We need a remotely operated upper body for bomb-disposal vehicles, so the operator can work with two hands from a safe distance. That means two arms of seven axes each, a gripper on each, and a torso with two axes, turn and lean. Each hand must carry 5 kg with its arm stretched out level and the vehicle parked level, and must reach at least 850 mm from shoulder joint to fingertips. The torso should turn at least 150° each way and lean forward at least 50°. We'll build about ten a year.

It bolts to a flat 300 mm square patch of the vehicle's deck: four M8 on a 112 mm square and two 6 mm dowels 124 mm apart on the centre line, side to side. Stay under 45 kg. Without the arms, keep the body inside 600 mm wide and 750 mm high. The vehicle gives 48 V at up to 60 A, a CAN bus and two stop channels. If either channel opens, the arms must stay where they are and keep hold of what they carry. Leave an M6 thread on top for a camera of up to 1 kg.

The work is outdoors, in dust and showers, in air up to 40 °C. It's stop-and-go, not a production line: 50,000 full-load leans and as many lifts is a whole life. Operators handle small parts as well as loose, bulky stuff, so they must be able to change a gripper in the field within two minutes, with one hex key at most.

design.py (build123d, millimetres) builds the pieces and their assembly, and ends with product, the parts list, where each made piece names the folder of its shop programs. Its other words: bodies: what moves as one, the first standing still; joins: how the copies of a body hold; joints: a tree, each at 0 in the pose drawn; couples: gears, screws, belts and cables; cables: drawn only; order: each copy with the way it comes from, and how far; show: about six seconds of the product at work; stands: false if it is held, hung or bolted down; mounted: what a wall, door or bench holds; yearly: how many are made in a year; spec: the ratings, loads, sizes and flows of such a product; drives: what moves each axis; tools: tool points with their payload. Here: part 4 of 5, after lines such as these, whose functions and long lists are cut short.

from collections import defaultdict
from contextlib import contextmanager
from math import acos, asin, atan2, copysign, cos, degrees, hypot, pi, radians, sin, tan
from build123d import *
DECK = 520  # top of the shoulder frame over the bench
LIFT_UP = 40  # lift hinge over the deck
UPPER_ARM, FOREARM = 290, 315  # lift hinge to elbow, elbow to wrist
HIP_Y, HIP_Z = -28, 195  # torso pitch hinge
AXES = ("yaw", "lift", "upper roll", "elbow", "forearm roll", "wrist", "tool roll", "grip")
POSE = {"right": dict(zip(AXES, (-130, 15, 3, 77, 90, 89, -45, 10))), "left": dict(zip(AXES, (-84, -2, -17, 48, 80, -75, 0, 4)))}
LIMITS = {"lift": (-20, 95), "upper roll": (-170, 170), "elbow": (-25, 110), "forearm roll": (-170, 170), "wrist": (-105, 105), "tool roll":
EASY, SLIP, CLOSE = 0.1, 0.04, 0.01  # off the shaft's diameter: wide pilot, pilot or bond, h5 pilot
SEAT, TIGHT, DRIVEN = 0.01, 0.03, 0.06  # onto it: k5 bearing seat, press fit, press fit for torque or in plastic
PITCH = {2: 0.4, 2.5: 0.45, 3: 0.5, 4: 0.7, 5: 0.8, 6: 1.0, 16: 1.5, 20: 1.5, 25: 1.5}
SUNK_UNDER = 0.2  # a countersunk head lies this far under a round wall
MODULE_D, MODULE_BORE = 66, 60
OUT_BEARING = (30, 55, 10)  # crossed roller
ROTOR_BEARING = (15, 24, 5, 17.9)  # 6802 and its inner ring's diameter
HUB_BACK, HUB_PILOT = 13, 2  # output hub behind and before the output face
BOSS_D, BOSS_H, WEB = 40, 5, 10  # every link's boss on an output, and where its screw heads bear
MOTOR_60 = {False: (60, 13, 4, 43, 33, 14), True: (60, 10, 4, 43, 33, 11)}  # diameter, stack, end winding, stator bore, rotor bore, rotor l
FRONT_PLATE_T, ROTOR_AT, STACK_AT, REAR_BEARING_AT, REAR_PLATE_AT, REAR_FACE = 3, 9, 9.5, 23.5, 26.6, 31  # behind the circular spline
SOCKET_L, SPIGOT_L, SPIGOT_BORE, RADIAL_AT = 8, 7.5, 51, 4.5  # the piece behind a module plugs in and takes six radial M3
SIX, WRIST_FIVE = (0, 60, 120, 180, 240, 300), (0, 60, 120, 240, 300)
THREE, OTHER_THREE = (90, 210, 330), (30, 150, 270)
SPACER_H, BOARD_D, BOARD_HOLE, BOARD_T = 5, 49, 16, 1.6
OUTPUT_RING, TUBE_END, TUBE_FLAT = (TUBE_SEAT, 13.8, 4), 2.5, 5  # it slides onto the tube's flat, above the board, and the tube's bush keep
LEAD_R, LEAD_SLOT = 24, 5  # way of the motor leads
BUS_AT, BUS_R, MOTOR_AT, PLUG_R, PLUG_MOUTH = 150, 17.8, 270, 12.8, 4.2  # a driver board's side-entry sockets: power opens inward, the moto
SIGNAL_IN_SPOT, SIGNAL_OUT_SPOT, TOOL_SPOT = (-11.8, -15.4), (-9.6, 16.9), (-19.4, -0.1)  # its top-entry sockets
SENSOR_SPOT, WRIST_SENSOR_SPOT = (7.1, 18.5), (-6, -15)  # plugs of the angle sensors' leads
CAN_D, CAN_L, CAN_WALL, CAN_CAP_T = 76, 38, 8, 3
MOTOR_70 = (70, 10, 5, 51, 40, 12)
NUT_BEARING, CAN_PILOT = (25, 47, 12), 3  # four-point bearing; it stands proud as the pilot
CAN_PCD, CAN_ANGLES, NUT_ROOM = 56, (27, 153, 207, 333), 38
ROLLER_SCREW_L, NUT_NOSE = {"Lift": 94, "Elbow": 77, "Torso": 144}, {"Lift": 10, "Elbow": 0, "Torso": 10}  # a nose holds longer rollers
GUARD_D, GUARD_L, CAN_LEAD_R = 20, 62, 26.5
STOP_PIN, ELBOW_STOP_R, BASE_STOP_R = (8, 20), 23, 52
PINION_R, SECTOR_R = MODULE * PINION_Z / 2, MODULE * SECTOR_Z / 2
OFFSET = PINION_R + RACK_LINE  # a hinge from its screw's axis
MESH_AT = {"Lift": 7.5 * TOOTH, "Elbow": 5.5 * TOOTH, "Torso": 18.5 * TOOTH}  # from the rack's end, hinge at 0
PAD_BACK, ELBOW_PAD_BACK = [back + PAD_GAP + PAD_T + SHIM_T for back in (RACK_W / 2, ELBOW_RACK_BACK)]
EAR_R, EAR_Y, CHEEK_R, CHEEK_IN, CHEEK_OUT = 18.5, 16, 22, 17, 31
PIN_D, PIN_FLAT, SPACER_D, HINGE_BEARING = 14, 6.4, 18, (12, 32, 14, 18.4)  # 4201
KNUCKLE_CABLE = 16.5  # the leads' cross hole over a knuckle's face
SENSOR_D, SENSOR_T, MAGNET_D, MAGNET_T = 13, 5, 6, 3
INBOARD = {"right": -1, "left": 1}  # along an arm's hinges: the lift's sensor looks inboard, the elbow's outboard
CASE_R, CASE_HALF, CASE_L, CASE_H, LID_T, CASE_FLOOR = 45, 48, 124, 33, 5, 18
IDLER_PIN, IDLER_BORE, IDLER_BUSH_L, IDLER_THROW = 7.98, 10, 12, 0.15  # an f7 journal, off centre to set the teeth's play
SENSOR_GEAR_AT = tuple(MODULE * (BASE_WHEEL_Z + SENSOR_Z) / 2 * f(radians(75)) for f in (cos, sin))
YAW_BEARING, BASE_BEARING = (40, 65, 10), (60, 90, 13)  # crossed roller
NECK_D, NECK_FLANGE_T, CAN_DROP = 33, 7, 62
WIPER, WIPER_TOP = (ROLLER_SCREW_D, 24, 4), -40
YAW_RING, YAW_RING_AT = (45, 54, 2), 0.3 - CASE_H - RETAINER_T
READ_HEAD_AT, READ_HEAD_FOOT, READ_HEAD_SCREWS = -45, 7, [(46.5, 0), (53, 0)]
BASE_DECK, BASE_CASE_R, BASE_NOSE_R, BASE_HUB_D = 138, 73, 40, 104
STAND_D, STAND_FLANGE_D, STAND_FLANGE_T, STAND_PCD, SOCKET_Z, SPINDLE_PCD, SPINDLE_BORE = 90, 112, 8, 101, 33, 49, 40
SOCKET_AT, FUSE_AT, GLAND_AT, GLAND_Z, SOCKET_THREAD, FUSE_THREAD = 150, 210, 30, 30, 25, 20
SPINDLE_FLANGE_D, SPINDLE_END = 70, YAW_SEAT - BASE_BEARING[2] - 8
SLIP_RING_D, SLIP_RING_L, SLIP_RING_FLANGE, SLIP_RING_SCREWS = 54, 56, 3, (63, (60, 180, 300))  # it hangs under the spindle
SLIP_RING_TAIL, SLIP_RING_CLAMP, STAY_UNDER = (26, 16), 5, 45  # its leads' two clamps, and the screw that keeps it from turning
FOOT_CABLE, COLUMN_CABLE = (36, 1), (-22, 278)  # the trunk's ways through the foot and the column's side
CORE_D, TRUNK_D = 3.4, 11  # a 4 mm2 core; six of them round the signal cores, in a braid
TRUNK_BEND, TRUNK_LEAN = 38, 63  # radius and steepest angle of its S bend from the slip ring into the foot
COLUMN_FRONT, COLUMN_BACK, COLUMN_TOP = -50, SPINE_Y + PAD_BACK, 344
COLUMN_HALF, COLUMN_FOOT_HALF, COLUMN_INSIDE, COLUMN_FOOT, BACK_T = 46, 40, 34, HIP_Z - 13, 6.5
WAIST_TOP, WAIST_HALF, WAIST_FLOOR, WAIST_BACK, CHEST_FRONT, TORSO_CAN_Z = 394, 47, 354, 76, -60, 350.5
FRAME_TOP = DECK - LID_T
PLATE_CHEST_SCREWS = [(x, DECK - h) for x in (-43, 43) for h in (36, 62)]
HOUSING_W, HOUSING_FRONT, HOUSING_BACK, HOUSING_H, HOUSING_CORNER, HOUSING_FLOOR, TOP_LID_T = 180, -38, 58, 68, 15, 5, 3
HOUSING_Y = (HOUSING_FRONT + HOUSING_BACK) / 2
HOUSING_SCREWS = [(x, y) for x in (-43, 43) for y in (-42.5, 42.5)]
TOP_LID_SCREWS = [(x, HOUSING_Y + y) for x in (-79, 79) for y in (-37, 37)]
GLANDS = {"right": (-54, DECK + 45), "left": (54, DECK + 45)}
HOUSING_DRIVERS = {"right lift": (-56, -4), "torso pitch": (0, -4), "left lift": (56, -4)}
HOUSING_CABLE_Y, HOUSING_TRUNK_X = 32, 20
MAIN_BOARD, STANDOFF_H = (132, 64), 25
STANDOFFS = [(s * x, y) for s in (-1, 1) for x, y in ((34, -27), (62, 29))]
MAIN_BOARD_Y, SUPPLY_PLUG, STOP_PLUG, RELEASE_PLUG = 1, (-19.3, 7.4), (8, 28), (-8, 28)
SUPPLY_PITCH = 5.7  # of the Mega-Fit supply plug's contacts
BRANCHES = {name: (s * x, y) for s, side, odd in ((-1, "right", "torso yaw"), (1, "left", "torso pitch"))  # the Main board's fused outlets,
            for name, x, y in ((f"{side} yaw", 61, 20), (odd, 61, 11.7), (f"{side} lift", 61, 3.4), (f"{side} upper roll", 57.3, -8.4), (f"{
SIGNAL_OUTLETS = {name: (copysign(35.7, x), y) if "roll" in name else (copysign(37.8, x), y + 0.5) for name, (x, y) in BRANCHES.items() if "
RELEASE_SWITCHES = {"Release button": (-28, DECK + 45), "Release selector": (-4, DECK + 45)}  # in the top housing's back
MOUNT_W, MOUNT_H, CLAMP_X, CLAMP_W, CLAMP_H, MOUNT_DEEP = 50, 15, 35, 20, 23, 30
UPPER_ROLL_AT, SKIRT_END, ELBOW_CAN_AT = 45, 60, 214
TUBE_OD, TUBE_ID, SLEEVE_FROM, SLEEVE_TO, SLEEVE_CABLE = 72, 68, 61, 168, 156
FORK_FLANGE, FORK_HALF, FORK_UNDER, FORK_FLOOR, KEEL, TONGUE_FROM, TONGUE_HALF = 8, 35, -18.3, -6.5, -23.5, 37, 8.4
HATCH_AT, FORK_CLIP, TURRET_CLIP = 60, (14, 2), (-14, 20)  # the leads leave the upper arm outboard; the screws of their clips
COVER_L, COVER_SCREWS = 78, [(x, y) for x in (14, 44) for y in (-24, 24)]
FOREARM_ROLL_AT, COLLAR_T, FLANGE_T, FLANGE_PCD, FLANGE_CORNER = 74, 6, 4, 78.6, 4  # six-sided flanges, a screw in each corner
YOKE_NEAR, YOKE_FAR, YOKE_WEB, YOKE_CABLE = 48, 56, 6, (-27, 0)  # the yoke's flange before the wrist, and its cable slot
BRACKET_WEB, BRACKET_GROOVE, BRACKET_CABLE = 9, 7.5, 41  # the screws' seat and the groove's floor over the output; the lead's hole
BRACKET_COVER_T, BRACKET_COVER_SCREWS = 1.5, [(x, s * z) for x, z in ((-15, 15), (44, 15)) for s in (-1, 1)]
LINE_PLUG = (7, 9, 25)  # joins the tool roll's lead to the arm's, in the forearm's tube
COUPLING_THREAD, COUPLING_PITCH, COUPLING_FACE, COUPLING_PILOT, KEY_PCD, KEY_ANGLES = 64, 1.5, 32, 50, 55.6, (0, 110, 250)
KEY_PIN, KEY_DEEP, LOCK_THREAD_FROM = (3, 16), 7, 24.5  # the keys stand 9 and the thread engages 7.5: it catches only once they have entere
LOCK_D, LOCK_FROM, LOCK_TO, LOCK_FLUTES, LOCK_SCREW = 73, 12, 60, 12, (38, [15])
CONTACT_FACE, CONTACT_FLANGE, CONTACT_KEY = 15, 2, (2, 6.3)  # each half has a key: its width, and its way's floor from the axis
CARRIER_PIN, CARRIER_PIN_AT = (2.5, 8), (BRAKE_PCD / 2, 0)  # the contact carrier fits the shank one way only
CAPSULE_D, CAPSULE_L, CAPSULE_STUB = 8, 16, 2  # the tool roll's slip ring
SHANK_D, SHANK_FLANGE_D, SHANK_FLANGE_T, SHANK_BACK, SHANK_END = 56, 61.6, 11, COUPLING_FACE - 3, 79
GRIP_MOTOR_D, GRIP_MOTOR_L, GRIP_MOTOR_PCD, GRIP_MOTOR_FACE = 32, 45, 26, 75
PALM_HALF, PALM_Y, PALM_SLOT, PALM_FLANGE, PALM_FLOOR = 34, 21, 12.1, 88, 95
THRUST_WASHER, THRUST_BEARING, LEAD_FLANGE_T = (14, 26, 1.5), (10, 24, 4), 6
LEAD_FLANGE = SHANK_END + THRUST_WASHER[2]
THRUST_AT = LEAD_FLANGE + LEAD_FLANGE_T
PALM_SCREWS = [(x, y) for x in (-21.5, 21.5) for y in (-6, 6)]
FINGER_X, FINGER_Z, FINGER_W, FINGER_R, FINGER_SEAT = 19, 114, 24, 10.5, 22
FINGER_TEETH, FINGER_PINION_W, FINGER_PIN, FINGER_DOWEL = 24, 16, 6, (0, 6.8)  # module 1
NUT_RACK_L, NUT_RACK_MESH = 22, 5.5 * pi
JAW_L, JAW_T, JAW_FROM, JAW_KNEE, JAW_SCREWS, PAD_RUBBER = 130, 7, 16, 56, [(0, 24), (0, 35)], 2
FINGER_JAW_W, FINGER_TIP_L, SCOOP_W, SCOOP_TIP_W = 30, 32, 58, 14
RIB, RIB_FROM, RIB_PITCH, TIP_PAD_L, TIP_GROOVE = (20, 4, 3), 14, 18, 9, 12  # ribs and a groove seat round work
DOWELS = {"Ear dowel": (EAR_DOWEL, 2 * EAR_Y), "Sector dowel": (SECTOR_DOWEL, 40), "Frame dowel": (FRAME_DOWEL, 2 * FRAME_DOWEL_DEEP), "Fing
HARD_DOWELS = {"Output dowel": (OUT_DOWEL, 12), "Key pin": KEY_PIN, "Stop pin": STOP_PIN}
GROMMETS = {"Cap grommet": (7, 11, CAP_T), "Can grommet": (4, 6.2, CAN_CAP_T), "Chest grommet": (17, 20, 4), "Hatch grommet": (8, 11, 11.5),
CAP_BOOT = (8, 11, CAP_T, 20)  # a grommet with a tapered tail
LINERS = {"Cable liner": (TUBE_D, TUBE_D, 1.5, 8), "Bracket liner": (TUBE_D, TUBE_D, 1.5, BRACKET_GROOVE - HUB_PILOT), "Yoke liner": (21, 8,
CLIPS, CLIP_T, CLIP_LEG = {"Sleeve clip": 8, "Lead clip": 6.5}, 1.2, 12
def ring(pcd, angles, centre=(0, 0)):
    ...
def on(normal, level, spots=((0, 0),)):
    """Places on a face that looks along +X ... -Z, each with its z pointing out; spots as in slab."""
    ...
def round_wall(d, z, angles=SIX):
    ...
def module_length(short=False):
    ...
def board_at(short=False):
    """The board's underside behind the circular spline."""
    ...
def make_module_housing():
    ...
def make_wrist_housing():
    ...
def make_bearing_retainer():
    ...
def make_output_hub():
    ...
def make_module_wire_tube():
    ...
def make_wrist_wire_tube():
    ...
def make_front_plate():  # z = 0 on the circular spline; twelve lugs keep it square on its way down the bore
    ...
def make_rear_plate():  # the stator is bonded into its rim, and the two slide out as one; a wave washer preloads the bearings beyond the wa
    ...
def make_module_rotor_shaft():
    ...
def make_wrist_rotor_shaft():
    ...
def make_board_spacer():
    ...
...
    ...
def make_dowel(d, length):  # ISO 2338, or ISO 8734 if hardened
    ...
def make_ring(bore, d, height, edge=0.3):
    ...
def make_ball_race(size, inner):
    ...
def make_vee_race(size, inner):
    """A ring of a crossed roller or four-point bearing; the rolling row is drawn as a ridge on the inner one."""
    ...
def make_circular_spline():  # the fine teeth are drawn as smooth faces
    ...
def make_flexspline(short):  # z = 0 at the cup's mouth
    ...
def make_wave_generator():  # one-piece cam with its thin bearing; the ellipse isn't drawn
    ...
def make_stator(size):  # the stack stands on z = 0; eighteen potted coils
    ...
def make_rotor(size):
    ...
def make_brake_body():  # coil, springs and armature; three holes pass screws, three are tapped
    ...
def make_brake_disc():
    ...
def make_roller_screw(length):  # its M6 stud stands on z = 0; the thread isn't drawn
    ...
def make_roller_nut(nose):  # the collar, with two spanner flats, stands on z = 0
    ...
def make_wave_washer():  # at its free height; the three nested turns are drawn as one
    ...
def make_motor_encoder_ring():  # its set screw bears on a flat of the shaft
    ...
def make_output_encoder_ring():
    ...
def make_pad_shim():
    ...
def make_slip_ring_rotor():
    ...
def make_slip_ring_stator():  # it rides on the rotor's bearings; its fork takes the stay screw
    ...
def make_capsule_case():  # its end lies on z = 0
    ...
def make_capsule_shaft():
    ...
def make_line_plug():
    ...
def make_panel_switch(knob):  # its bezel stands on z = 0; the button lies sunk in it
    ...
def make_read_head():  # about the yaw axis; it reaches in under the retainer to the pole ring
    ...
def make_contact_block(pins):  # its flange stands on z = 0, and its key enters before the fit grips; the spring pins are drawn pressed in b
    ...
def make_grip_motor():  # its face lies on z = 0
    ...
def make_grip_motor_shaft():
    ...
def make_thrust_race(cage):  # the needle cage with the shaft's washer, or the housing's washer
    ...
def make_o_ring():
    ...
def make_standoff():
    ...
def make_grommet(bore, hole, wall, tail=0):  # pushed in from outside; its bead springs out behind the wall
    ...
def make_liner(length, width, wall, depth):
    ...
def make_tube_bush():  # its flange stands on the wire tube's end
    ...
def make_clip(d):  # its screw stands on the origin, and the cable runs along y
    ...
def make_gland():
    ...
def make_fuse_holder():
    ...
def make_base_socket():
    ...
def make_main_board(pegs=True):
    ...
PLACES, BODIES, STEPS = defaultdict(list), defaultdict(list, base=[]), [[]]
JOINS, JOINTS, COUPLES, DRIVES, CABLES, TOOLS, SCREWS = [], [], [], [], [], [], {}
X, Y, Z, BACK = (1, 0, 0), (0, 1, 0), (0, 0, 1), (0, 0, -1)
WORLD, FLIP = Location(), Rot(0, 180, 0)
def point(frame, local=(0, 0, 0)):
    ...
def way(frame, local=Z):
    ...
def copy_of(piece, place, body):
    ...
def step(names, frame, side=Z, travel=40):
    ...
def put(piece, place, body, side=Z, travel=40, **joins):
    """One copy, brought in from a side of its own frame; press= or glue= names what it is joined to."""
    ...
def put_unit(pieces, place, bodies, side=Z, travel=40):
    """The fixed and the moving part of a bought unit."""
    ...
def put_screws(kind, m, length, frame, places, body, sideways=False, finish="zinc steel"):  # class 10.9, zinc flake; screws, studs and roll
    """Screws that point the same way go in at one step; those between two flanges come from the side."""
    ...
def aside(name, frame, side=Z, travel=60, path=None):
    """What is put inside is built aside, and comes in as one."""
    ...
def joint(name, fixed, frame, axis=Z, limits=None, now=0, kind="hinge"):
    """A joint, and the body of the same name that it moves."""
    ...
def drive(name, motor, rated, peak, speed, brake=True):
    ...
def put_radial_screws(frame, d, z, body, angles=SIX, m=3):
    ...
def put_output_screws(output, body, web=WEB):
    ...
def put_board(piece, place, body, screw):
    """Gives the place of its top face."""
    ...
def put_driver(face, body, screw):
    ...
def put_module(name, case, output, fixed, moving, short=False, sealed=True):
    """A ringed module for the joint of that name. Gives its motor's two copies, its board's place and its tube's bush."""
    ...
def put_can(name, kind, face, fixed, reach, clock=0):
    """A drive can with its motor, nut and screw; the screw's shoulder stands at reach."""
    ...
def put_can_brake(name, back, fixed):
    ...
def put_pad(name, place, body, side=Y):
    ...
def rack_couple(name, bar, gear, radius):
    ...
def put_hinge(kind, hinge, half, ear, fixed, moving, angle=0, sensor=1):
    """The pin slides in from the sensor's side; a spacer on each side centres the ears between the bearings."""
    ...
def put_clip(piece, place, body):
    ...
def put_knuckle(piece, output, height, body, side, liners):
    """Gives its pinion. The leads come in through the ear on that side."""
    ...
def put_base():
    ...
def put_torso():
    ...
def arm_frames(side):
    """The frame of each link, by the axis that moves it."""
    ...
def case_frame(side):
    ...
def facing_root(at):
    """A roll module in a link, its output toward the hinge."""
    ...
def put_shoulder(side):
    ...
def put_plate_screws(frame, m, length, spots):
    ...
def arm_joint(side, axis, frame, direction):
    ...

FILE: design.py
def put_upper_arm(side, lift_rack):
    f, elbow = arm_frames(side), f"{side} elbow"
    output, case = f["lift"] * facing_root(UPPER_ROLL_AT), f["upper roll"] * facing_root(UPPER_ROLL_AT) * Rot(0, 0, 90)
    lift, link = arm_joint(side, "lift", f["lift"], (0, -1, 0)), arm_joint(side, "upper roll", output, BACK)
    fork = f["upper roll"] * Pos(ELBOW_CAN_AT, 0, 0)
    face, reach = fork * FORK_CAN, UPPER_ARM - ELBOW_CAN_AT - MESH_AT["Elbow"] - PINION_R * radians(POSE[side]["elbow"])
    clock = -INBOARD[side] * HATCH_AT
    back = face * Pos(0, 0, -CAN_L) * Rot(0, 0, clock)
    with aside(f"{side} upper arm", f["yaw"], X):
        elbow_motor = put_can(elbow, "Elbow", face, link, reach, clock)
        bar = put("Elbow rack", face * Pos(0, 0, reach), f"{elbow} rack")
        cheeks = put("Fork", fork, link, X, 130)
        put_screws("Cap", 4, 12, face, on("+Z", 4, ring(CAN_PCD, CAN_ANGLES)), link)
        put_pad(elbow, fork * Pos(FORK_PAD, 0, -ELBOW_PAD_BACK) * Rot(0, 0, -90), link)
        put_screws("Cap", 3, 12, fork, keel_screws(FORK_UNDER), link)
        for cheek in on("-Y", -CHEEK_OUT, [ELBOW_STOP_AT]) + on("+Y", CHEEK_OUT, [ELBOW_STOP_AT]):
            put("Stop pin", fork * cheek * Pos(0, 0, -STOP_PIN[1]), link, press=cheeks)
        put_clip("Lead clip", fork * clip_seats(FORK_HALF, FORK_CLIP)[-INBOARD[side]], link)
        with aside(f"{side} link collar", face, BACK):
            collar = put("Link collar", back, link)
            put_can_brake(elbow, back, link)
            elbow_board = put_driver(back * Pos(0, 0, -CAN_CAP_T) * FLIP, link, 16)
        put_radial_screws(back, CAN_D, RADIAL_AT, link)
        with aside(f"{link} module", case):
            motor, board, _ = put_module(link, case, output, link, lift)
        put_radial_screws(case, MODULE_D, RADIAL_AT - module_length(), link)
        put("Link sleeve", f["upper roll"] * Pos(SLEEVE_FROM, 0, 0) * FORK_CAN * Rot(0, 0, clock), link, BACK, 140, glue=collar)
        put("Hatch grommet", f["upper roll"] * Rot(clock, 0, 0) * Pos(SLEEVE_CABLE, 0, TUBE_OD / 2), link, travel=20, snap=collar)
        pinion = put_knuckle("Root knuckle", output, UPPER_ROLL_AT, lift, INBOARD[side], 2)
    put_hinge("Hinge", f["yaw"] * LIFT_HINGE, CHEEK_OUT, EAR_Y, f"{side} yaw", lift, POSE[side]["lift"], INBOARD[side])
    put("Turret cover", f["yaw"], f"{side} yaw", travel=60)
    put_screws("Button", 3, 20, f["yaw"], hood_screws(CHEEK_OUT), f"{side} yaw")
    rack_couple(lift, lift_rack, pinion, -PINION_R)
    drive(link, motor, 51, 70, 180)
    drive(elbow, elbow_motor, 60, 72, 75)
    return bar, board, elbow_board


def put_coupling(face, wrist, hand, board, bush):
    """The arm's half of the tool coupling. Plug, slip ring and plunger are one lead, and go down the wire tube in that order."""
    hub = put("Coupling hub", face, hand, travel=20)
    put_output_screws(face, hand)
    for spot in ring(KEY_PCD, KEY_ANGLES):
        put("Key pin", face * Pos(*spot, COUPLING_FACE - KEY_DEEP), hand, travel=15, press=hub)
    capsule = put_unit(("Tool slip ring case", "Tool slip ring shaft"), board * Pos(0, 0, TUBE_END), (hand, wrist), BACK, 130)[0]
    JOINS.append([capsule, bush, "press"])
    put("Contact plunger", face * Pos(0, 0, WEB), hand, press=hub)

def put_forearm(side, elbow_rack):
    f, link = arm_frames(side), f"{side} upper roll"
    output, case = f["elbow"] * facing_root(FOREARM_ROLL_AT), f["forearm roll"] * facing_root(FOREARM_ROLL_AT)
    centre, fork, tool_case = f["forearm roll"] * Pos(FOREARM, 0, 0), f["upper roll"] * Pos(ELBOW_CAN_AT, 0, 0), f["wrist"] * TOOL_MODULE
    elbow, forearm = arm_joint(side, "elbow", f["elbow"], Y), arm_joint(side, "forearm roll", output, BACK)
    wrist, hand = arm_joint(side, "wrist", centre * WRIST_MODULE, Z), arm_joint(side, "tool roll", tool_case, Z)
    ends = case * Pos(0, 0, -module_length() - COLLAR_T) * FLIP, f["forearm roll"] * facing_root(FOREARM - YOKE_FAR)
    flange_screws = on("+Z", FLANGE_T, ring(FLANGE_PCD, THREE + OTHER_THREE))
    with aside(f"{side} forearm", fork, path=[(0, 0, 4), (80, 0, 0)]):
        motor, board, _ = put_module(forearm, case, output, forearm, elbow)
        pinion = put_knuckle("Elbow knuckle", output, FOREARM_ROLL_AT, elbow, -INBOARD[side], 1)
    put_hinge("Hinge", fork * ELBOW_HINGE, CHEEK_OUT, EAR_Y, link, elbow, -POSE[side]["elbow"], -INBOARD[side])
    put("Fork cover", fork * FORK_SLOPE, link)
    put_screws("Cap", 3, 12, fork * FORK_SLOPE, on("+Z", 6.5, COVER_SCREWS), link)
    put("Forearm collar", case * Pos(0, 0, -module_length()), forearm, BACK)  # the arm's lead is threaded through and plugged in first
    put_radial_screws(case, MODULE_D, RADIAL_AT - module_length(), forearm)
    with aside(f"{side} forearm tube", centre, X, 20):
        tube = put("Forearm tube", ends[0] * Pos(0, 0, FLANGE_T), forearm)
        for end in ends:
            put("Tube flange", end, forearm, BACK, glue=tube)
    put_screws("Cap", 3, 10, ends[0], flange_screws, forearm, sideways=True)
    with aside(f"{side} wrist", centre, X, 60):  # wired on the bench with its driver in the open; the forearm's tails are plugged as it is offered to the tube
        yoke = put("Wrist yoke", centre, forearm)
        put("Yoke liner", centre * YOKE_LINER, forearm, travel=12, glue=yoke)
        with aside(f"{wrist} module", centre, Y, 90):
            wrist_motor, sensor_board, _ = put_module(wrist, centre * WRIST_MODULE, f["wrist"] * WRIST_OUTPUT, forearm, wrist, short=True)
        put_radial_screws(centre * WRIST_MODULE, MODULE_D, RADIAL_AT - module_length(True), forearm, WRIST_FIVE)
        wrist_board = put_driver(centre * YOKE_DRIVER, forearm, 12)
        put("Line plug", wrist_board * LINE_PLUG_AT, forearm)
        bracket = put("Wrist bracket", f["wrist"], wrist, Y, 80)
        put_output_screws(f["wrist"] * WRIST_OUTPUT, wrist, BRACKET_WEB)
        put("Bracket liner", f["wrist"] * WRIST_OUTPUT * Pos(0, 0, HUB_PILOT), wrist, glue=bracket)
        with aside(f"{hand} module", tool_case, travel=30):  # its board gets all its plugs before it enters the bracket
            tool_motor, tool_board, bush = put_module(hand, tool_case, f["tool roll"] * TOOL_MODULE, wrist, hand)
            put_coupling(f["tool roll"] * TOOL_MODULE, wrist, hand, tool_board, bush)
        put_radial_screws(tool_case, MODULE_D, RADIAL_AT - module_length(), wrist)
        put("Bracket cover", f["wrist"], wrist, Y)
        put_screws("Button", 3, 6, f["wrist"], on("+Y", BRACKET_OUT + BRACKET_COVER_T, BRACKET_COVER_SCREWS), wrist, finish="blackened steel")
    put_screws("Cap", 3, 10, ends[1], flange_screws, forearm, sideways=True)
    rack_couple(elbow, elbow_rack, pinion, -PINION_R)
    drive(forearm, motor, 51, 70, 180)
    drive(wrist, wrist_motor, 27, 37, 180)
    drive(hand, tool_motor, 51, 70, 180)
    return {forearm: board, wrist: wrist_board, f"{wrist} sensor": sensor_board, hand: tool_board}


def put_gripper(side, jaw, pads):
    hand, face, opening = f"{side} tool roll", arm_frames(side)["tool roll"] * TOOL_MODULE, POSE[side]["grip"]
    hinges = [face * Rot(0, 0, a) * Pos(FINGER_X, 0, FINGER_Z) for a in (0, 180)]
    fingers = [arm_joint(side, "grip", hinges[0], Y), joint(f"{side} second finger", hand, hinges[1], Y, LIMITS["grip"], opening)]
    slide, spindle = joint(f"{side} grip nut", hand, face * Pos(0, 0, FINGER_Z), kind="slide"), joint(f"{side} grip screw", hand, face * Pos(0, 0, GRIP_MOTOR_FACE))
    pinions = []
    with aside(f"{side} gripper", face, travel=30):
        shank = put("Shank", face, hand)
        put("Carrier pin", face * Pos(*CARRIER_PIN_AT, SHANK_BACK - CARRIER_PIN[1] / 2), hand, BACK, 15, press=shank)
        motor = put_unit(("Grip motor", "Grip motor shaft"), face * Pos(0, 0, GRIP_MOTOR_FACE), (hand, spindle), BACK, 70)
        put_screws("Countersunk", 3, 8, face, on("+Z", SHANK_END - SUNK_UNDER, ring(GRIP_MOTOR_PCD, (45, 135, 225, 315))), hand)
        back = face * Pos(0, 0, SHANK_BACK) * Rot(180, 0, 0)
        carrier = put("Contact carrier", back, hand)
        board = put_board("Driver board", back * Pos(0, 0, SPACER_H), hand, 12)
        put("Contact target", face * Pos(0, 0, CONTACT_FACE + CONTACT_FLANGE) * Rot(180, 0, 0), hand, press=carrier)
        put("Lock collar", face, hand, travel=90)
        put("Thrust washer", face * Pos(0, 0, SHANK_END), hand)
        screw = put("Lead screw", face, spindle)
        put_screws("Set", 4, 8, face, round_wall(21, LEAD_FLANGE + LEAD_FLANGE_T / 2, [0]), spindle)
        put_unit(("Thrust bearing race", "Thrust bearing cage"), face * Pos(0, 0, THRUST_AT), (hand, spindle))
        palm = put("Palm", face, hand, travel=50)
        put_screws("Cap", 3, 16, face, on("+Z", PALM_FLANGE, PALM_SCREWS), hand)
        nut = put("Rack nut", face * Pos(0, 0, FINGER_Z - NUT_RACK_MESH + FINGER_TEETH / 2 * radians(opening)), slide)
        for hinge, body in zip(hinges, fingers):
            place = hinge * Rot(0, opening, 0)
            across = place * Rot(90, 0, 0)
            with aside(body, hinge, X, 32):
                finger = put("Finger", place, body)
                pinions.append(put("Finger pinion", across, body, (0, -1, 0)))
                put("Finger dowel", across * Pos(*FINGER_DOWEL, -FINGER_W / 2), body, press=finger)
                tip = put(f"{jaw} jaw", place, body, X, 20)
                put_screws("Cap", 4, 18, place, on("-X", FINGER_SEAT - 10, JAW_SCREWS), body)
                for piece, face_of_jaw, ribs in pads:
                    pad = put(piece, place * face_of_jaw, body, travel=6, glue=tip)
                    for k in range(ribs):
                        put("Pad rib", place * face_of_jaw * Pos(0, RIB_FROM + k * RIB_PITCH, PAD_RUBBER), body, travel=6, glue=pad)
            put("Finger pin", across * Pos(0, 0, -20), body, travel=45, press=[finger, pinions[-1]])
            for cheek in cheek_faces(across, PALM_SLOT):
                put("Finger bush", cheek, hand, travel=12, press=palm)
    put_screws("Set", 4, 6, face, round_wall(SHANK_FLANGE_D + 12, *LOCK_SCREW), hand)
    per_degree = radians(FINGER_TEETH / 2)
    COUPLES.extend([{"follows": slide, "drive": fingers[0], "ratio": per_degree, "between": [nut, pinions[0]]},
                    {"follows": fingers[1], "drive": slide, "ratio": 1 / per_degree, "between": [pinions[1], nut]},
                    {"follows": spindle, "drive": slide, "ratio": -360 / PITCH[6], "between": [screw, nut]}])
    drive(fingers[0], motor, 10.5, 12, 8, brake=False)
    TOOLS.append({"on": palm, "at": point(face, (0, 0, FINGER_Z + JAW_L - FINGER_TIP_L)), "payload_kg": 5})
    return board


def put_top():
    torso, floor, lid = "torso pitch", FRAME_TOP + HOUSING_FLOOR, Pos(0, 0, FRAME_TOP + HOUSING_H)
    housing = put("Top housing", WORLD, torso)
    put("Trunk grommet", trunk_inlet()[0], torso, travel=70, snap=housing)
    put_screws("Cap", 4, 12, WORLD, on("+Z", floor, HOUSING_SCREWS), torso)
    boards = {name: put_driver(Pos(*spot, floor), torso, 10) for name, spot in HOUSING_DRIVERS.items()}
    step([copy_of("Standoff", Pos(*spot, floor), torso) for spot in STANDOFFS], WORLD, Z, 80)
    put("Main board", Pos(0, MAIN_BOARD_Y, floor + STANDOFF_H), torso, travel=50)
    put_screws("Button", 3, 8, WORLD, on("+Z", floor + STANDOFF_H + BOARD_T, STANDOFFS), torso)
    step([copy_of("Cable gland", place, torso) for place in on("+Y", HOUSING_BACK, GLANDS.values())], WORLD, Y)
    for piece, spot in RELEASE_SWITCHES.items():
        put(piece, on("+Y", HOUSING_BACK, [spot])[0], torso)
    with aside("top lid", WORLD):
        put("Top lid", lid, torso)
        for piece, x in (("Mount block", 0), ("Mount clamp", -CLAMP_X), ("Mount clamp", CLAMP_X)):
            put(piece, lid * Pos(x, HOUSING_Y, TOP_LID_T), torso)
        put_screws("Button", 3, 8, lid, on("-Z", 0, mount_spots()), torso)
    put_screws("Button", 3, 8, lid, on("+Z", TOP_LID_T, TOP_LID_SCREWS), torso)
    return boards


def put_robot():
    """The whole order of assembly. Gives each driver board's place, by its axis."""
    boards, racks = {"torso yaw": put_base()}, {}
    put_torso()
    put("Chest plate", WORLD, "torso pitch", (0, -1, 0))
    put_plate_screws(WORLD, 5, 12, PLATE_CHEST_SCREWS)
    for side in POSE:
        racks[side], boards[f"{side} yaw"] = put_shoulder(side)
    put("Chest plate", Rot(0, 0, 180), "torso pitch", (0, -1, 0))
    put_plate_screws(Rot(0, 0, 180), 5, 12, PLATE_CHEST_SCREWS)
    put_plate_screws(Rot(0, 0, 180), 4, 10, plate_case_spots())
    tips = [("Finger pad", FINGER_FACE * Pos(0, s * (TIP_GROOVE + TIP_PAD_L) / 2), 0) for s in (-1, 1)]
    for side, jaw, pads in (("right", "Finger", [*tips, ("Finger lining", FINGER_SLOPE, 2)]), ("left", "Scoop", [("Scoop pad", SCOOP_FACE, 4)])):
        elbow_rack, boards[f"{side} upper roll"], boards[f"{side} elbow"] = put_upper_arm(side, racks[side])
        boards.update(put_forearm(side, elbow_rack))
        boards[f"{side} grip"] = put_gripper(side, jaw, pads)
    return boards | put_top()


BOARDS = put_robot()


# ================================================================ cables
BUS_IN, MOTOR_PLUG = [point(Rot(0, 0, angle), (r, 0, 1.8)) for angle, r in ((BUS_AT, BUS_R - PLUG_MOUTH), (MOTOR_AT, PLUG_R + PLUG_MOUTH))]
SENSOR_PLUG, SIGNAL_IN, SIGNAL_OUT, TOOL_PLUG = [(*spot, 3) for spot in (SENSOR_SPOT, SIGNAL_IN_SPOT, SIGNAL_OUT_SPOT, TOOL_SPOT)]
OVER_BOARD = (0, -14, 15), (0, -24, 12), (0, -27, 7), (0, -23.5, 2.6)  # a motor's lead loops to its socket in the Top housing
MAIN_TOP = Pos(0, MAIN_BOARD_Y, FRAME_TOP + HOUSING_FLOOR + STANDOFF_H + BOARD_T)
TORSO, SIGNAL_D, TOOL_D, BUS_D, SLEEVE_D = "torso pitch", 2.2, 3, 3.5, 8
PAIR_D = {"upper roll": 3.8, "forearm roll": 4.8}  # an arm's power pairs of 1.5 and 2.5 mm2, by the first driver that each feeds
CHAIN_D, CHAIN_BEND = 6, 11  # the braid in which they lie loose with the signal cores, and its radius in a knuckle


def along(body, frame, *spots):
    return [(body, Vector(*point(frame, spot))) for spot in spots]


def cable(d, *legs, finish="black rubber"):
    """A cable through the points of its legs; at each it halves the angle between its neighbours."""
    bodies, spots = zip(*[stop for leg in legs for stop in leg])
    runs = [(b - a).normalized() for a, b in zip(spots, spots[1:])]
    headings = [(a + b).normalized() for a, b in zip(runs[:1] + runs, runs + runs[-1:])]
    CABLES.append({"d": d, "finish": finish, "through": [[body, point(WORLD, spot), way(WORLD, heading)] for body, spot, heading in zip(bodies, spots, headings)]})


def to_bus_plug(name, body, *before):
    return along(body, BOARDS[name], *before, BUS_IN)


def signal_link(first, second, body, *before):
    """From one board's signal outlet to the inlet of the board that faces it."""
    cable(SIGNAL_D, along(body, BOARDS[first], SIGNAL_OUT, (*SIGNAL_OUT_SPOT, 9)), along(body, BOARDS[second], *before, (*SIGNAL_IN_SPOT, 9), SIGNAL_IN), finish="grey plastic")


def to_branch(name, above):
    """Down into a fused outlet at the Main board's end, from above the board or from under it."""
    x, y = BRANCHES[name]
    s = x / abs(x)
    return along(TORSO, MAIN_TOP, *(((x - 3 * s, y + 13, 31), (x, y + 3, 27.5), (x, y, 15)) if above else ((x + 16 * s, y + 6, -5), (x + 20 * s, y + 2, 16), (x + 10 * s, y, 28), (x, y, 16))))


def to_motor_plug(name, body, *before):
    return along(body, BOARDS[name], *before, MOTOR_PLUG)


def beside(body, hinge, side, *spots, half=CHEEK_OUT):
    """Points outside a hinge's cheek on that side; the third number counts outward from the cheek."""
    return along(body, hinge, *[(x, y, side * (half + z)) for x, y, z in spots])


def wire_motor(name, body):
    """A module's three phase wires and its brake's lead come past the board's flat and turn straight into the socket."""
    for x, under, d, finish in (*[(x, board_at() + BOARD_T - REAR_PLATE_AT, 1.3, "red plastic") for x in (1, 3, 5)], (-4, 11, 1.2, "yellow plastic")):
        start = (0.7 * (x - 3), -LEAD_R, -under) if x > 0 else (x, 1.6 - LEAD_R, -under)
        cable(d, along(body, BOARDS[name], start, (x, -LEAD_R, -BOARD_T - 4), (x, -LEAD_R, -2), (x, 1.2 - LEAD_R, 0.8), (x, 4 - LEAD_R, 1.9), (x, *MOTOR_PLUG[1:])), finish=finish)


def wire_trunk():
    """The slip ring takes the trunk and the base's lead across the yaw untwisted. They cross the hip on its axis, where their length stays the same."""
    centre = (TRUNK_BEND, BASE_DECK + SPINDLE_END + SLIP_RING_CLAMP)
    s_bend = ring(2 * TRUNK_BEND, range(180, 180 - TRUNK_LEAN, -9), centre) + ring(2 * TRUNK_BEND, range(-TRUNK_LEAN, -30, 9), *ring(4 * TRUNK_BEND, [180 - TRUNK_LEAN], centre))

    def rise(off):
        return (along("torso yaw", Pos(0, FOOT_CABLE[1] + off, 0), *[(x, 0, z) for x, z in s_bend], (39, -0.5, 151), (47 + off / 2, -3.5, 160), (57 + off, -14, 177)) +
                along(TORSO, Pos(off, HIP_Y, 0), (62, 0, HIP_Z), (66, off / 2 - 4, 218), (63.5 - off / 2, off + 1.5, 242)) + along(TORSO, Pos(0, *COLUMN_CABLE), (53.5, off, -17), (46.5, off, -7.5), (31, off, 5.5), (21, off - 1, 20.5)) +
                along(TORSO, Pos(0, off, 0), (14, -31, COLUMN_TOP - 5), (14, -30, WAIST_TOP - 10), (10 - off, -16, 440)))

    socket, fuse, gland = (Rot(0, 0, angle) for angle in (SOCKET_AT, FUSE_AT, GLAND_AT))
    inlet, wall = Pos(HOUSING_TRUNK_X, HOUSING_CABLE_Y, DECK), STAND_D / 2
    tail = lambda y=0: (SLIP_RING_TAIL[0] / 2 - 0.5, y, BASE_DECK + SPINDLE_END - SLIP_RING_L - SLIP_RING_TAIL[1] / 2)
    for z in (-CORE_D, 0, CORE_D):  # three power cores to each pole, plus by way of the fuse
        at_socket, at_fuse = socket * Pos(0, 0, z), fuse * Pos(0, 0, z)
        cable(CORE_D, along("base", at_socket, (wall - 10, 5, SOCKET_Z), (27, 9, SOCKET_Z - 1)), along("base", at_fuse, (27, -8, SOCKET_Z - 1), (wall - 14, -3, SOCKET_Z)), finish="red plastic")
        cable(CORE_D, along("base", at_fuse, (wall - 14, 3, SOCKET_Z), tail(2)), finish="red plastic")
        cable(CORE_D, along("base", at_socket, (wall - 10, -4, SOCKET_Z), tail(-2)), finish="black plastic")
    cable(3, along("base", socket, (wall - 10, 0, SOCKET_Z), tail(2)))  # the signal cores
    cable(TRUNK_D, rise(-2.3), along(TORSO, inlet, (0, -12, -44), (0, -0.5, -16), (0, 0, -2), (0, 0, 5)))
    for row, finish in ((-1, "black plastic"), (1, "red plastic")):  # each core leaves the braid for its own contact in the supply plug
        for k in (-1, 0, 1):
            x, y = ring(2 * CORE_D, [row * (90 - 60 * k)])[0]
            contact = MAIN_TOP * Pos(*SUPPLY_PLUG) * Pos(k * SUPPLY_PITCH, -row * SUPPLY_PITCH / 2)
            cable(CORE_D, along(TORSO, inlet, (x, y, 5), (x, y + 7.5, 24), (5 * k - 1, 9.5 + 2.5 * row, 46 + 5 * row), (4 * k - 14, -2 - 2 * k, 57 + 1.8 * row)),
                  along(TORSO, contact, (10, 10 + row, 28 + 1.8 * row), (4, 3, 23 + row), (0, 0, 15)), finish=finish)
    cable(3, along(TORSO, inlet, (0, 0, 5), (0, 7.5, 24), (1, 10, 40), (-9, 9, 45)), along(TORSO, MAIN_TOP * Pos(*STOP_PLUG), (-3, 8, 14), (0, 0, 5)))
    outside = along("base", WORLD, (4, 96, 4.5), (22, 99, 3.5), (56, 90, 11), (76, 63, 26)) + along("base", gland, (70, 0, GLAND_Z), (34, 0, GLAND_Z), tail())
    cable(BUS_D + 1, to_bus_plug("torso yaw", "base", (-9, 4.4, 14), (-9, 4.4, 7))[::-1], outside)
    cable(BUS_D + 1, rise(5.6), along(TORSO, Pos(0, 0, DECK), (2, 20, -42), (-12, 38, -10), (-14, 39, 2), (-28, 42, 14), (-58, 39, 17), (-71, 30, 17)), to_branch("torso yaw", False))
    for name, (x, y) in SIGNAL_OUTLETS.items():  # each lead's signal cores leave it above its power plug
        cable(SIGNAL_D, to_branch(name, "roll" in name)[-2:-1], along(TORSO, MAIN_TOP, (x + copysign(10, x), y, 29), (x, y, 19), (x, y, 4)), finish="grey plastic")
    for x, z in RELEASE_SWITCHES.values():
        cable(SIGNAL_D, along(TORSO, WORLD, (x, HOUSING_BACK - 16, z), (x, HOUSING_BACK - 22, z)), along(TORSO, MAIN_TOP * Pos(RELEASE_PLUG[0] + x / 8 + 2, RELEASE_PLUG[1]), (0, 0.5, 12), (0, 0, 5)))
    cable(2, along("base", Pos(0, 0, BASE_DECK - CASE_H) * Rot(0, 0, 90) * Pos(*SENSOR_GEAR_AT), (0, 0, 0), (2, -1, -12)), along("base", WORLD, (-39, 82, 45), (-33, 88, 13), (-16, 92, 7)),
          along("base", BOARDS["torso yaw"], (-7.5, 7, 13), (-7, 7, 7), SENSOR_PLUG))
    cable(4, along(TORSO, TORSO_CAN, (CAN_LEAD_R, 0, -29), (CAN_LEAD_R, 0, -46), (CAN_LEAD_R, 0, -95)), along(TORSO, Pos(0, 0, DECK), (-2, 24, -35), (-2, 27, -2), (-2, 22, 15)), to_motor_plug(TORSO, TORSO, (0, 10, 12), *OVER_BOARD))
    cable(2, beside(TORSO, HIP, -1, (0, 0, 6.5), (1, 0, 10), (8, -1, 12), (26, -8, 4), (46, -17, 1.8), (54, -20, -9), (58, -14, -19.6), half=COLUMN_FOOT_HALF),
          along(TORSO, WORLD, (-20.5, 31, HIP_Z + 25), (-28, 0, 285), (-20, -29, COLUMN_TOP - 10), (-20, -30, WAIST_TOP), (-10, -8, 450), (2, 31, DECK - 15), (2, 32, DECK + 2), (5, 24, DECK + 15)), along(TORSO, BOARDS[TORSO], SENSOR_PLUG))
    for name, *onward in (("left lift", (10, 2, 12), (-4, 2, 6)), ("right lift", (-12, 4, 13), (-5, 2, 7)), (TORSO, (66, 26, 13), (30, 10, 14), (0, 0, 7))):
        cable(BUS_D, to_branch(name, False)[::-1], to_bus_plug(name, TORSO, *onward))


def wire_shoulder(side):
    s, yaw, lift, f = INBOARD[side], f"{side} yaw", f"{side} lift", arm_frames(side)
    sided = lambda *spots: along(TORSO, WORLD, *[(s * x, y, z) for x, y, z in spots])
    way_up = lambda x, y: along(TORSO, Pos(x, y, DECK), (0, -2, -30), (0, 0, -7), (0, 0, 2))
    boot, head, hinge = BOARDS[yaw] * Pos(-8.66, 5, 0), case_frame(side) * Rot(0, 0, READ_HEAD_AT), f["yaw"] * LIFT_HINGE
    cable(SLEEVE_D, along(TORSO, boot, (0, 0, 7), (0, 0, 32), (0, 0, 45)), sided((105, 0, 338), (98, -2, 321), (81, -3, 314), (64, -4, 321), (57, -5, 339), (67, -5, 390), (63, -4, 410), (47, -3, 420), (28, 0, 430)))
    cable(BUS_D, to_bus_plug(yaw, TORSO, (-9.5, 4.5, 8)))
    cable(BUS_D, sided((28, 0, 430), (15, 10, 452)), way_up(8 * s - 12, 38), sided((24 - 16 * s, 44, DECK + 13), (60, 44, DECK + 13), (73, 37, DECK + 15)), to_branch(yaw, False))
    cable(2, along(TORSO, head, (42.5, 0, -46), (50, 0, -49)), along(TORSO, case_frame(side), (46, -17, -75), (45, -17, -119), (57, -12, -132)), along(TORSO, boot, (8, -2, 38), (1, 0, 33)))
    cable(4, along(yaw, f["yaw"] * Pos(-CAN_LEAD_R, 0, -CAN_DROP), (0, 0, -29), (0, 0, -43), (-1, 0, -50), (-14, 0, -64)), sided((150, 58, 398), (100, 48, 408), (64, 11, 420), (47, 4.5, 422), (28, 10, 432)),
          way_up(8 * s - 14, 31), sided((26 - 16 * s, 24, DECK + 16), (46, 12, DECK + 19)), to_motor_plug(lift, TORSO, *OVER_BOARD))
    arch = {"left": ((64, 108, 580), (92, 112, 615), (130, 104, 632), (156, 96, 616), (158, 92, 585), (152, 66, 558)), "right": ((62, 124, 572), (88, 164, 577), (116, 150, 566), (118, 90, 556), (118, 30, 552))}[side]
    gland, clip = Pos(GLANDS[side][0], 0, GLANDS[side][1]), (TURRET_CLIP[0] - OFFSET, TURRET_CLIP[1] + CLIP_LEG - LIFT_UP, SLEEVE_D / 2 + CLIP_T)
    clipped = lambda x, y=0, z=0: (clip[0] + x, clip[1] + y, clip[2] + z)
    cable(SLEEVE_D, along(TORSO, gland, (0, 48, 0), (0, 66, 0), (0, 84, 0)), sided(*arch[:4]), [(yaw, spot) for _, spot in sided(*arch[4:])], beside(yaw, hinge, s, clipped(-16), clipped(-6), clipped(7)), finish="grey rubber")
    for k, (axis, d) in enumerate(PAIR_D.items()):
        cable(d, along(TORSO, gland, (s * (2.5 - 4.5 * k), 48, 0), (s * (-1 - 5 * k), 32, 4), (s * (-2 - 6 * k), 18, 10)), to_branch(f"{side} {axis}", True))
    cable(2, along(TORSO, gland, (0, 48, -2.5), (0, 40, -8), (0, 36, -22)), along(TORSO, BOARDS[lift], (5, 26, 9), SENSOR_PLUG))
    cable(2, beside(yaw, hinge, s, clipped(7, 0, -2), (-20, -4, 5), (-8, -1, 11), (-1, 0, 10), (0, 0, 6.5)))
    return beside(yaw, hinge, s, clipped(7, 0, 1), (-18, -4, 12.5), (0, 0, 16))

def wire_arm(side, lead):
    """The lead crosses the lift and the elbow on the hinge's axis outside the cheek: clear of the teeth, and as long at every angle."""
    f, s = arm_frames(side), INBOARD[side]
    yaw, lift, upper, elbow, forearm, wrist, hand, grip = (f"{side} {axis}" for axis in AXES)
    hinge, centre, hatch = f["upper roll"] * Pos(ELBOW_CAN_AT, 0, 0) * ELBOW_HINGE, f["forearm roll"] * Pos(FOREARM, 0, 0), f["upper roll"] * Rot(-s * HATCH_AT, 0, 0) * Pos(SLEEVE_CABLE, 0, 0)
    bend = ring(2 * CHAIN_BEND, range(180, 271, 30), (CHAIN_BEND + 0.3, CHAIN_BEND - 0.8))  # it passes between the turret's hood and the liner's edge
    into = lambda body, frame, face, y: along(body, frame * Pos(face - KNUCKLE_CABLE, 0, 0), (-3, 35 * y, 0), (-0.3, 26 * y, 0), (0, 17 * y, 0), *[(u, v * y, 0) for u, v in bend], (KNUCKLE_CABLE + 2, -0.4 * y, 0), (KNUCKLE_CABLE + 20, 0, 0))
    clipped = lambda x, y=0: (FORK_CLIP[0] - FORK_PAD + x, FORK_CLIP[1] + CLIP_LEG - OFFSET + y, FORK_HALF - CHEEK_OUT + CLIPS["Lead clip"] / 2 + CLIP_T)
    over_bush = (-2.5, 1.4, 6), (-7, 4, 6)
    cable(CHAIN_D, lead, into(lift, f["lift"], UPPER_ROLL_AT, -s), along(upper, BOARDS[upper], (0, 0, -12), (0, 0, 3)))
    cable(BUS_D, to_bus_plug(upper, upper, (-1.9, 0, 3), *over_bush))
    cable(BUS_D, along(upper, BOARDS[upper], (-1.9, 0, 3)), to_bus_plug(elbow, upper, (-6, 3.5, 24), (-9, 5, 15), (-7.5, 4.3, 6)))
    joined = along(upper, hatch, (-8, 0, 11))
    cable(PAIR_D["forearm roll"], along(upper, BOARDS[upper], (0, 0, 3)), along(upper, hatch, (-14, 0, 3.5)), joined)
    signal_link(upper, elbow, upper, *{"right": ((17, -6, 19), (4, -18, 16)), "left": ()}[side])  # along the wall, clear of the elbow screw's tail
    cable(SIGNAL_D, along(upper, BOARDS[elbow], SIGNAL_OUT, (*SIGNAL_OUT_SPOT, 10)), joined, finish="grey plastic")
    cable(CHAIN_D, joined, along(upper, hatch, (-2.5, 0, 18), (-0.3, 0, 26), (-0.3, 0, 34), (1.5, 0, 40), (6.5, 0, 44.5), (14, 0, 45.5), (25, 0, 44.5), (45, 0, 42)), beside(upper, hinge, -s, clipped(-16), clipped(-6), clipped(6), clipped(14), (-22, -7, 12.5), (0, 0, 16.5)),
          along(elbow, f["elbow"], (36, 45 * s, 0)), into(elbow, f["elbow"], FOREARM_ROLL_AT, s), along(forearm, BOARDS[forearm], (0, 0, -12), (0, 0, 3)))
    cable(2, along(upper, BOARDS[elbow], SENSOR_PLUG, (2, 16, 9), (-12, 8, 12)), along(upper, hatch, (-2.5, 0, 18)))
    cable(4, to_motor_plug(elbow, upper, (0, -25.5, -18.6), (0, -25.5, -8), (0, -25, -0.5), (0, -22, 2.6)))
    cable(BUS_D, to_bus_plug(forearm, forearm, (0, 0, 3), *over_bush))
    cable(BUS_D, along(forearm, BOARDS[forearm], (0, 0, 3), (-2, 3, 18), (-20, 10, 32), (-20, -10, 48)), to_bus_plug(wrist, forearm, (4, -2, 24), (-4, 2, 7)))
    cable(BUS_D, along(forearm, BOARDS[forearm], (0, 0, 3), (3, 2, 16), (18, 10, 25)), along(forearm, BOARDS[wrist] * LINE_PLUG_AT, (0, 0, LINE_PLUG[2] + 10), (0, 0, LINE_PLUG[2] / 2)))
    signal_link(forearm, wrist, forearm)
    groove = lambda z: along(forearm, centre * Pos(0, 0, z), (-60, -26, 0), (-51, -26.8, 0), (-42, -30.8, 0), (-33, -36.5, 0))
    cable(4, along(forearm, centre, (-LEAD_R - 1, -20.5, 0), (-25.5, -31, 0)), groove(0)[::-1], to_motor_plug(wrist, forearm, (0, -22, 2.8)))
    cable(2, along(forearm, BOARDS[f"{wrist} sensor"], (*WRIST_SENSOR_SPOT, 1.5), (-5, -23, 1.5)), groove(-4.5)[::-1], along(forearm, BOARDS[wrist], (-3, -18, 8), (6, 8, 11), SENSOR_PLUG))
    cable(SIGNAL_D, along(forearm, BOARDS[wrist], SIGNAL_OUT, (-8, 12, 12), (0, -6, 14), (4, -21, 7)), finish="grey plastic")
    cable(BUS_D, along(forearm, BOARDS[wrist] * LINE_PLUG_AT, (0, 0, LINE_PLUG[2] / 2), (0, 0, -4)), along(forearm, BOARDS[wrist], (4, -21, 7)), groove(4.2), along(forearm, centre, (-20, -42.5, 3), (-8, -44.8, 1), (-1, -40, 0), (1, -28, 0)),
          along(wrist, f["wrist"], (-1.5, 24, 0), (0, 37, 0), (9, 41.6, 0), (BRACKET_CABLE / 2, 41.8, 0), (BRACKET_CABLE - 9, 41.6, 0), (BRACKET_CABLE - 1, 37.5, 0), (BRACKET_CABLE + 0.5, 22, 0)), to_bus_plug(hand, wrist, (-7, 13, 7), (-6, 7, 5.5)))
    cable(2, beside(upper, hinge, -s, clipped(14, 2), (-22, -2, 6), (-8, -1, 11), (-1, 0, 10), (0, 0, 6.5)))  # the elbow sensor's lead leaves the braid past the clip
    cable(TOOL_D, along(wrist, BOARDS[hand], TOOL_PLUG, (-16, 0, 7.3), (-4, 0, 7.8), (0, 0, TUBE_END + CAPSULE_STUB)))  # six cores, on each side of the slip ring
    cable(TOOL_D, along(hand, BOARDS[hand], (0, 0, TUBE_END - CAPSULE_L)), along(hand, f["tool roll"] * TOOL_MODULE, (2.5, 0, -50), (-2.5, 0, -20), (0, 0, 2.5)))
    for x, under, *onward in ((-1.3, 3.1, (-7, -11, 6), (-9.5, 0, 6), BUS_IN), (1.3, 6.5, MOTOR_PLUG)):  # the contact target's and the grip motor's flat leads
        cable(2.2, along(hand, BOARDS[grip], (x, 0, -under), (x, -6, -5), (x, -19, -5), (x, -23.8, -1), (x, -21.5, 3), *onward), finish="red plastic")
    for name, body in ((yaw, TORSO), (upper, upper), (forearm, forearm), (hand, wrist)):
        wire_motor(name, body)


wire_trunk()
wire_motor("torso yaw", "base")
for arm in POSE:
    wire_arm(arm, wire_shoulder(arm))


def copies(piece, shape):
    return [place * shape for place in PLACES[piece]]


if __name__ == "__main__":
    assembly = Compound(children=[
        *copies("Stand", make_stand()),  # Stand
        *copies("Base case", make_base_case()),  # Base case
        *copies("Module housing", make_module_housing()),  # Module housing
        *copies("Output hub", make_output_hub()),  # Output hub
        *copies("Module wire tube", make_module_wire_tube()),  # Module wire tube
        *copies("Module rotor shaft", make_module_rotor_shaft()),  # Module rotor shaft
        *copies("Front plate", make_front_plate()),  # Front plate
        *copies("Rear plate", make_rear_plate()),  # Rear plate
        *copies("Board spacer", make_board_spacer()),  # Board spacer
        *copies("Driver board", make_driver_board()),  # Driver board
        *copies("Module cap", make_module_cap()),  # Module cap
        *copies("Drive pinion", make_drive_pinion()),  # Drive pinion
        *copies("Base spindle", make_base_spindle()),  # Base spindle
        *copies("Base wheel", make_base_wheel()),  # Base wheel
        *copies("Base plate", make_base_plate()),  # Base plate
        *copies("Base lid", make_base_lid()),  # Base lid
        *copies("Pedestal", make_pedestal()),  # Pedestal
        *copies("Sector", make_sector()),  # Sector
        *copies("Column", make_column()),  # Column
        *copies("Hip pin", make_hip_pin()),  # Hip pin
        *copies("Hinge cap", make_hinge_cap()),  # Hinge cap
        *copies("Blind cap", make_blind_cap()),  # Blind cap
        *copies("Drive can", make_drive_can()),  # Drive can
        *copies("Nut hub", make_nut_hub()),  # Nut hub
        *copies("Can cap", make_can_cap()),  # Can cap
        *copies("Screw guard", make_screw_guard()),  # Screw guard
        *copies("Waist", make_waist()),  # Waist
        *copies("Torso rack", make_torso_rack()),  # Torso rack
        *copies("Column back", make_column_back()),  # Column back
        *copies("Rack pad", make_rack_pad()),  # Rack pad
        *copies("Chest", make_chest()),  # Chest
        *copies("Chest plate", make_chest_plate()),  # Chest plate
        *copies("Gear case", make_gear_case()),  # Gear case
        *copies("Idler", make_idler()),  # Idler
        *copies("Idler pin", make_idler_pin()),  # Idler pin
        *copies("Yaw retainer", make_yaw_retainer()),  # Yaw retainer
        *copies("Neck", make_neck()),  # Neck
        *copies("Rack", make_rack()),  # Rack
        *copies("Yaw gear", make_yaw_gear()),  # Yaw gear
        *copies("Case lid", make_case_lid()),  # Case lid
        *copies("Turret", make_turret()),  # Turret
        *copies("Top housing", make_top_housing()),  # Top housing
        *copies("Main board", make_main_board()),  # Main board
        *copies("Top lid", make_top_lid()),  # Top lid
        *copies("Mount block", make_mount_block()),  # Mount block
        *copies("Mount clamp", make_mount_clamp()),  # Mount clamp
        *copies("Fork", make_fork()),  # Fork
        *copies("Link collar", make_link_collar()),  # Link collar
        *copies("Bearing retainer", make_bearing_retainer()),  # Bearing retainer
        *copies("Link sleeve", make_link_sleeve()),  # Link sleeve
        *copies("Root knuckle", make_root_knuckle()),  # Root knuckle
        *copies("Pinion", make_pinion()),  # Pinion
        *copies("Hinge pin", make_hinge_pin()),  # Hinge pin
        *copies("Elbow knuckle", make_elbow_knuckle()),  # Elbow knuckle
        *copies("Forearm collar", make_forearm_collar()),  # Forearm collar
        *copies("Forearm tube", make_forearm_tube()),  # Forearm tube
        *copies("Wrist yoke", make_wrist_yoke()),  # Wrist yoke
        *copies("Fork cover", make_fork_cover()),  # Fork cover
        *copies("Wrist housing", make_wrist_housing()),  # Wrist housing
        *copies("Wrist wire tube", make_wrist_wire_tube()),  # Wrist wire tube
        *copies("Wrist rotor shaft", make_wrist_rotor_shaft()),  # Wrist rotor shaft
        *copies("Wrist bracket", make_wrist_bracket()),  # Wrist bracket
        *copies("Coupling hub", make_coupling_hub()),  # Coupling hub
        *copies("Shank", make_shank()),  # Shank
        *copies("Lock collar", make_lock_collar()),  # Lock collar
        *copies("Lead screw", make_lead_screw()),  # Lead screw
        *copies("Palm", make_palm()),  # Palm
        *copies("Rack nut", make_rack_nut()),  # Rack nut
        *copies("Finger", make_finger()),  # Finger
        *copies("Finger pinion", make_finger_pinion()),  # Finger pinion
        *copies("Finger jaw", make_finger_jaw()),  # Finger jaw
        *copies("Finger pad", make_finger_pad()),  # Finger pad
        *copies("Finger lining", make_finger_lining()),  # Finger lining
        *copies("Scoop jaw", make_scoop_jaw()),  # Scoop jaw
        *copies("Scoop pad", make_scoop_pad()),  # Scoop pad
        *copies("Pad rib", make_pad_rib()),  # Pad rib
        *copies("Contact carrier", make_contact_carrier()),  # Contact carrier
        *copies("Bracket cover", make_bracket_cover()),  # Bracket cover
        *copies("Wrist sensor board", make_wrist_sensor_board()),  # Wrist sensor board
        *copies("Tube flange", make_tube_flange()),  # Tube flange
        *copies("Elbow rack", make_elbow_rack()),  # Elbow rack
        *copies("Sensor gear", make_sensor_gear()),  # Sensor gear
        *copies("Hip spacer", make_hip_spacer()),  # Hip spacer
        *copies("Turret cover", make_turret_cover()),  # Turret cover
        *copies("Rack guide", make_rack_guide()),  # Rack guide
        *copies("Base socket", make_base_socket()),  # Base socket
        *copies("Slip ring stator", make_slip_ring_stator()),  # Slip ring stator
        *copies("Slip ring rotor", make_slip_ring_rotor()),  # Slip ring rotor
        *copies("Tool slip ring case", make_capsule_case()),  # Tool slip ring case
        *copies("Tool slip ring shaft", make_capsule_shaft()),  # Tool slip ring shaft
        *copies("Release button", make_panel_switch(knob=False)),  # Release button
        *copies("Release selector", make_panel_switch(knob=True)),  # Release selector
        *copies("Pad shim", make_pad_shim()),  # Pad shim
        *copies("Line plug", make_line_plug()),  # Line plug
        *copies("Carrier pin", make_dowel(*DOWELS["Carrier pin"])),  # Carrier pin
        *copies("Output bearing outer ring", make_vee_race(OUT_BEARING, inner=False)),  # Output bearing outer ring
        *copies("Output bearing inner ring", make_vee_race(OUT_BEARING, inner=True)),  # Output bearing inner ring
        *copies("Output dowel", make_dowel(*HARD_DOWELS["Output dowel"])),  # Output dowel
        *copies("Module flexspline", make_flexspline(False)),  # Module flexspline
        *copies("Module circular spline", make_circular_spline()),  # Module circular spline
        *copies("Module rotor", make_rotor(MOTOR_60[False])),  # Module rotor
        *copies("Rotor bearing outer ring", make_ball_race(ROTOR_BEARING, inner=False)),  # Rotor bearing outer ring
        *copies("Rotor bearing inner ring", make_ball_race(ROTOR_BEARING, inner=True)),  # Rotor bearing inner ring
        *copies("Module wave generator", make_wave_generator()),  # Module wave generator
        *copies("Module stator", make_stator(MOTOR_60[False])),  # Module stator
        *copies("Brake body", make_brake_body()),  # Brake body
        *copies("Brake disc", make_brake_disc()),  # Brake disc
        *copies("Motor encoder ring", make_motor_encoder_ring()),  # Motor encoder ring
        *copies("Output encoder ring", make_output_encoder_ring()),  # Output encoder ring
        *copies("Cap grommet", make_grommet(*GROMMETS["Cap grommet"])),  # Cap grommet
        *copies("Base bearing outer ring", make_vee_race(BASE_BEARING, inner=False)),  # Base bearing outer ring
        *copies("Base bearing inner ring", make_vee_race(BASE_BEARING, inner=True)),  # Base bearing inner ring
        *copies("Cable gland", make_gland()),  # Cable gland
        *copies("Sector dowel", make_dowel(*DOWELS["Sector dowel"])),  # Sector dowel
        *copies("Hinge magnet", make_ring(0, MAGNET_D, MAGNET_T, 0.15)),  # Hinge magnet
        *copies("Angle sensor", make_ring(0, SENSOR_D - 0.1, SENSOR_T)),  # Angle sensor
        *copies("Can stator", make_stator(MOTOR_70)),  # Can stator
        *copies("Nut bearing outer ring", make_vee_race(NUT_BEARING, inner=False)),  # Nut bearing outer ring
        *copies("Nut bearing inner ring", make_vee_race(NUT_BEARING, inner=True)),  # Nut bearing inner ring
        *copies("Can rotor", make_rotor(MOTOR_70)),  # Can rotor
        *copies("Torso roller nut", make_roller_nut(NUT_NOSE["Torso"])),  # Torso roller nut
        *copies("Torso roller screw", make_roller_screw(ROLLER_SCREW_L["Torso"])),  # Torso roller screw
        *copies("Can grommet", make_grommet(*GROMMETS["Can grommet"])),  # Can grommet
        *copies("Chest grommet", make_grommet(*GROMMETS["Chest grommet"])),  # Chest grommet
        *copies("Idler bush", make_ring(IDLER_PIN + SLIP, IDLER_BORE + TIGHT, IDLER_BUSH_L)),  # Idler bush
        *copies("Yaw bearing outer ring", make_vee_race(YAW_BEARING, inner=False)),  # Yaw bearing outer ring
        *copies("Yaw bearing inner ring", make_vee_race(YAW_BEARING, inner=True)),  # Yaw bearing inner ring
        *copies("Lift roller nut", make_roller_nut(NUT_NOSE["Lift"])),  # Lift roller nut
        *copies("Lift roller screw", make_roller_screw(ROLLER_SCREW_L["Lift"])),  # Lift roller screw
        *copies("Standoff", make_standoff()),  # Standoff
        *copies("Elbow roller nut", make_roller_nut(NUT_NOSE["Elbow"])),  # Elbow roller nut
        *copies("Elbow roller screw", make_roller_screw(ROLLER_SCREW_L["Elbow"])),  # Elbow roller screw
        *copies("Cable liner", make_liner(*LINERS["Cable liner"])),  # Cable liner
        *copies("Output seal", make_o_ring()),  # Output seal
        *copies("Ear dowel", make_dowel(*DOWELS["Ear dowel"])),  # Ear dowel
        *copies("Hinge bearing outer ring", make_ball_race(HINGE_BEARING, inner=False)),  # Hinge bearing outer ring
        *copies("Hinge bearing inner ring", make_ball_race(HINGE_BEARING, inner=True)),  # Hinge bearing inner ring
        *copies("Yoke liner", make_liner(*LINERS["Yoke liner"])),  # Yoke liner
        *copies("Wrist flexspline", make_flexspline(True)),  # Wrist flexspline
        *copies("Wrist circular spline", make_circular_spline()),  # Wrist circular spline
        *copies("Wrist wave generator", make_wave_generator()),  # Wrist wave generator
        *copies("Key pin", make_dowel(*HARD_DOWELS["Key pin"])),  # Key pin
        *copies("Grip motor", make_grip_motor()),  # Grip motor
        *copies("Grip motor shaft", make_grip_motor_shaft()),  # Grip motor shaft
        *copies("Thrust washer", make_ring(*THRUST_WASHER)),  # Thrust washer
        *copies("Thrust bearing race", make_thrust_race(cage=False)),  # Thrust bearing race
        *copies("Thrust bearing cage", make_thrust_race(cage=True)),  # Thrust bearing cage
        *copies("Finger dowel", make_dowel(*DOWELS["Finger dowel"])),  # Finger dowel
        *copies("Finger pin", make_dowel(*DOWELS["Finger pin"])),  # Finger pin
        *copies("Finger bush", make_ring(FINGER_PIN + SLIP, 10 + TIGHT, 8)),  # Finger bush
        *copies("Wrist stator", make_stator(MOTOR_60[True])),  # Wrist stator
        *copies("Wrist rotor", make_rotor(MOTOR_60[True])),  # Wrist rotor
        *copies("Wave washer", make_wave_washer()),  # Wave washer
        *copies("Tube bush", make_tube_bush()),  # Tube bush
        *copies("Hinge spacer", make_ring(PIN_D + 0.1, SPACER_D, CHEEK_IN - EAR_Y, 0.1)),  # Hinge spacer
        *copies("Stop pin", make_dowel(*HARD_DOWELS["Stop pin"])),  # Stop pin
        *copies("Frame dowel", make_dowel(*DOWELS["Frame dowel"])),  # Frame dowel
        *copies("Screw wiper", make_ring(WIPER[0], WIPER[1] + TIGHT, WIPER[2])),  # Screw wiper
        *copies("Yaw encoder ring", make_ring(*YAW_RING)),  # Yaw encoder ring
        *copies("Yaw read head", make_read_head()),  # Yaw read head
        *copies("Contact plunger", make_contact_block(pins=True)),  # Contact plunger
        *copies("Contact target", make_contact_block(pins=False)),  # Contact target
        *copies("Fuse holder", make_fuse_holder()),  # Fuse holder
        *copies("Cap boot", make_grommet(*CAP_BOOT)),  # Cap boot
        *copies("Hatch grommet", make_grommet(*GROMMETS["Hatch grommet"])),  # Hatch grommet
        *copies("Trunk grommet", make_grommet(*GROMMETS["Trunk grommet"])),  # Trunk grommet
        *copies("Bracket liner", make_liner(*LINERS["Bracket liner"])),  # Bracket liner
        *copies("Trunk liner", make_liner(*LINERS["Trunk liner"])),  # Trunk liner
        *copies("Sleeve clip", make_clip(CLIPS["Sleeve clip"])),  # Sleeve clip
        *copies("Lead clip", make_clip(CLIPS["Lead clip"])),  # Lead clip
        *copies("Button screw M2.5x8", make_screw("Button", 2.5, 8)),  # Button screw M2.5x8
        *copies("Button screw M3x16", make_screw("Button", 3, 16)),  # Button screw M3x16
        *copies("Button screw M3x20", make_screw("Button", 3, 20)),  # Button screw M3x20
        *copies("Button screw M3x6", make_screw("Button", 3, 6)),  # Button screw M3x6
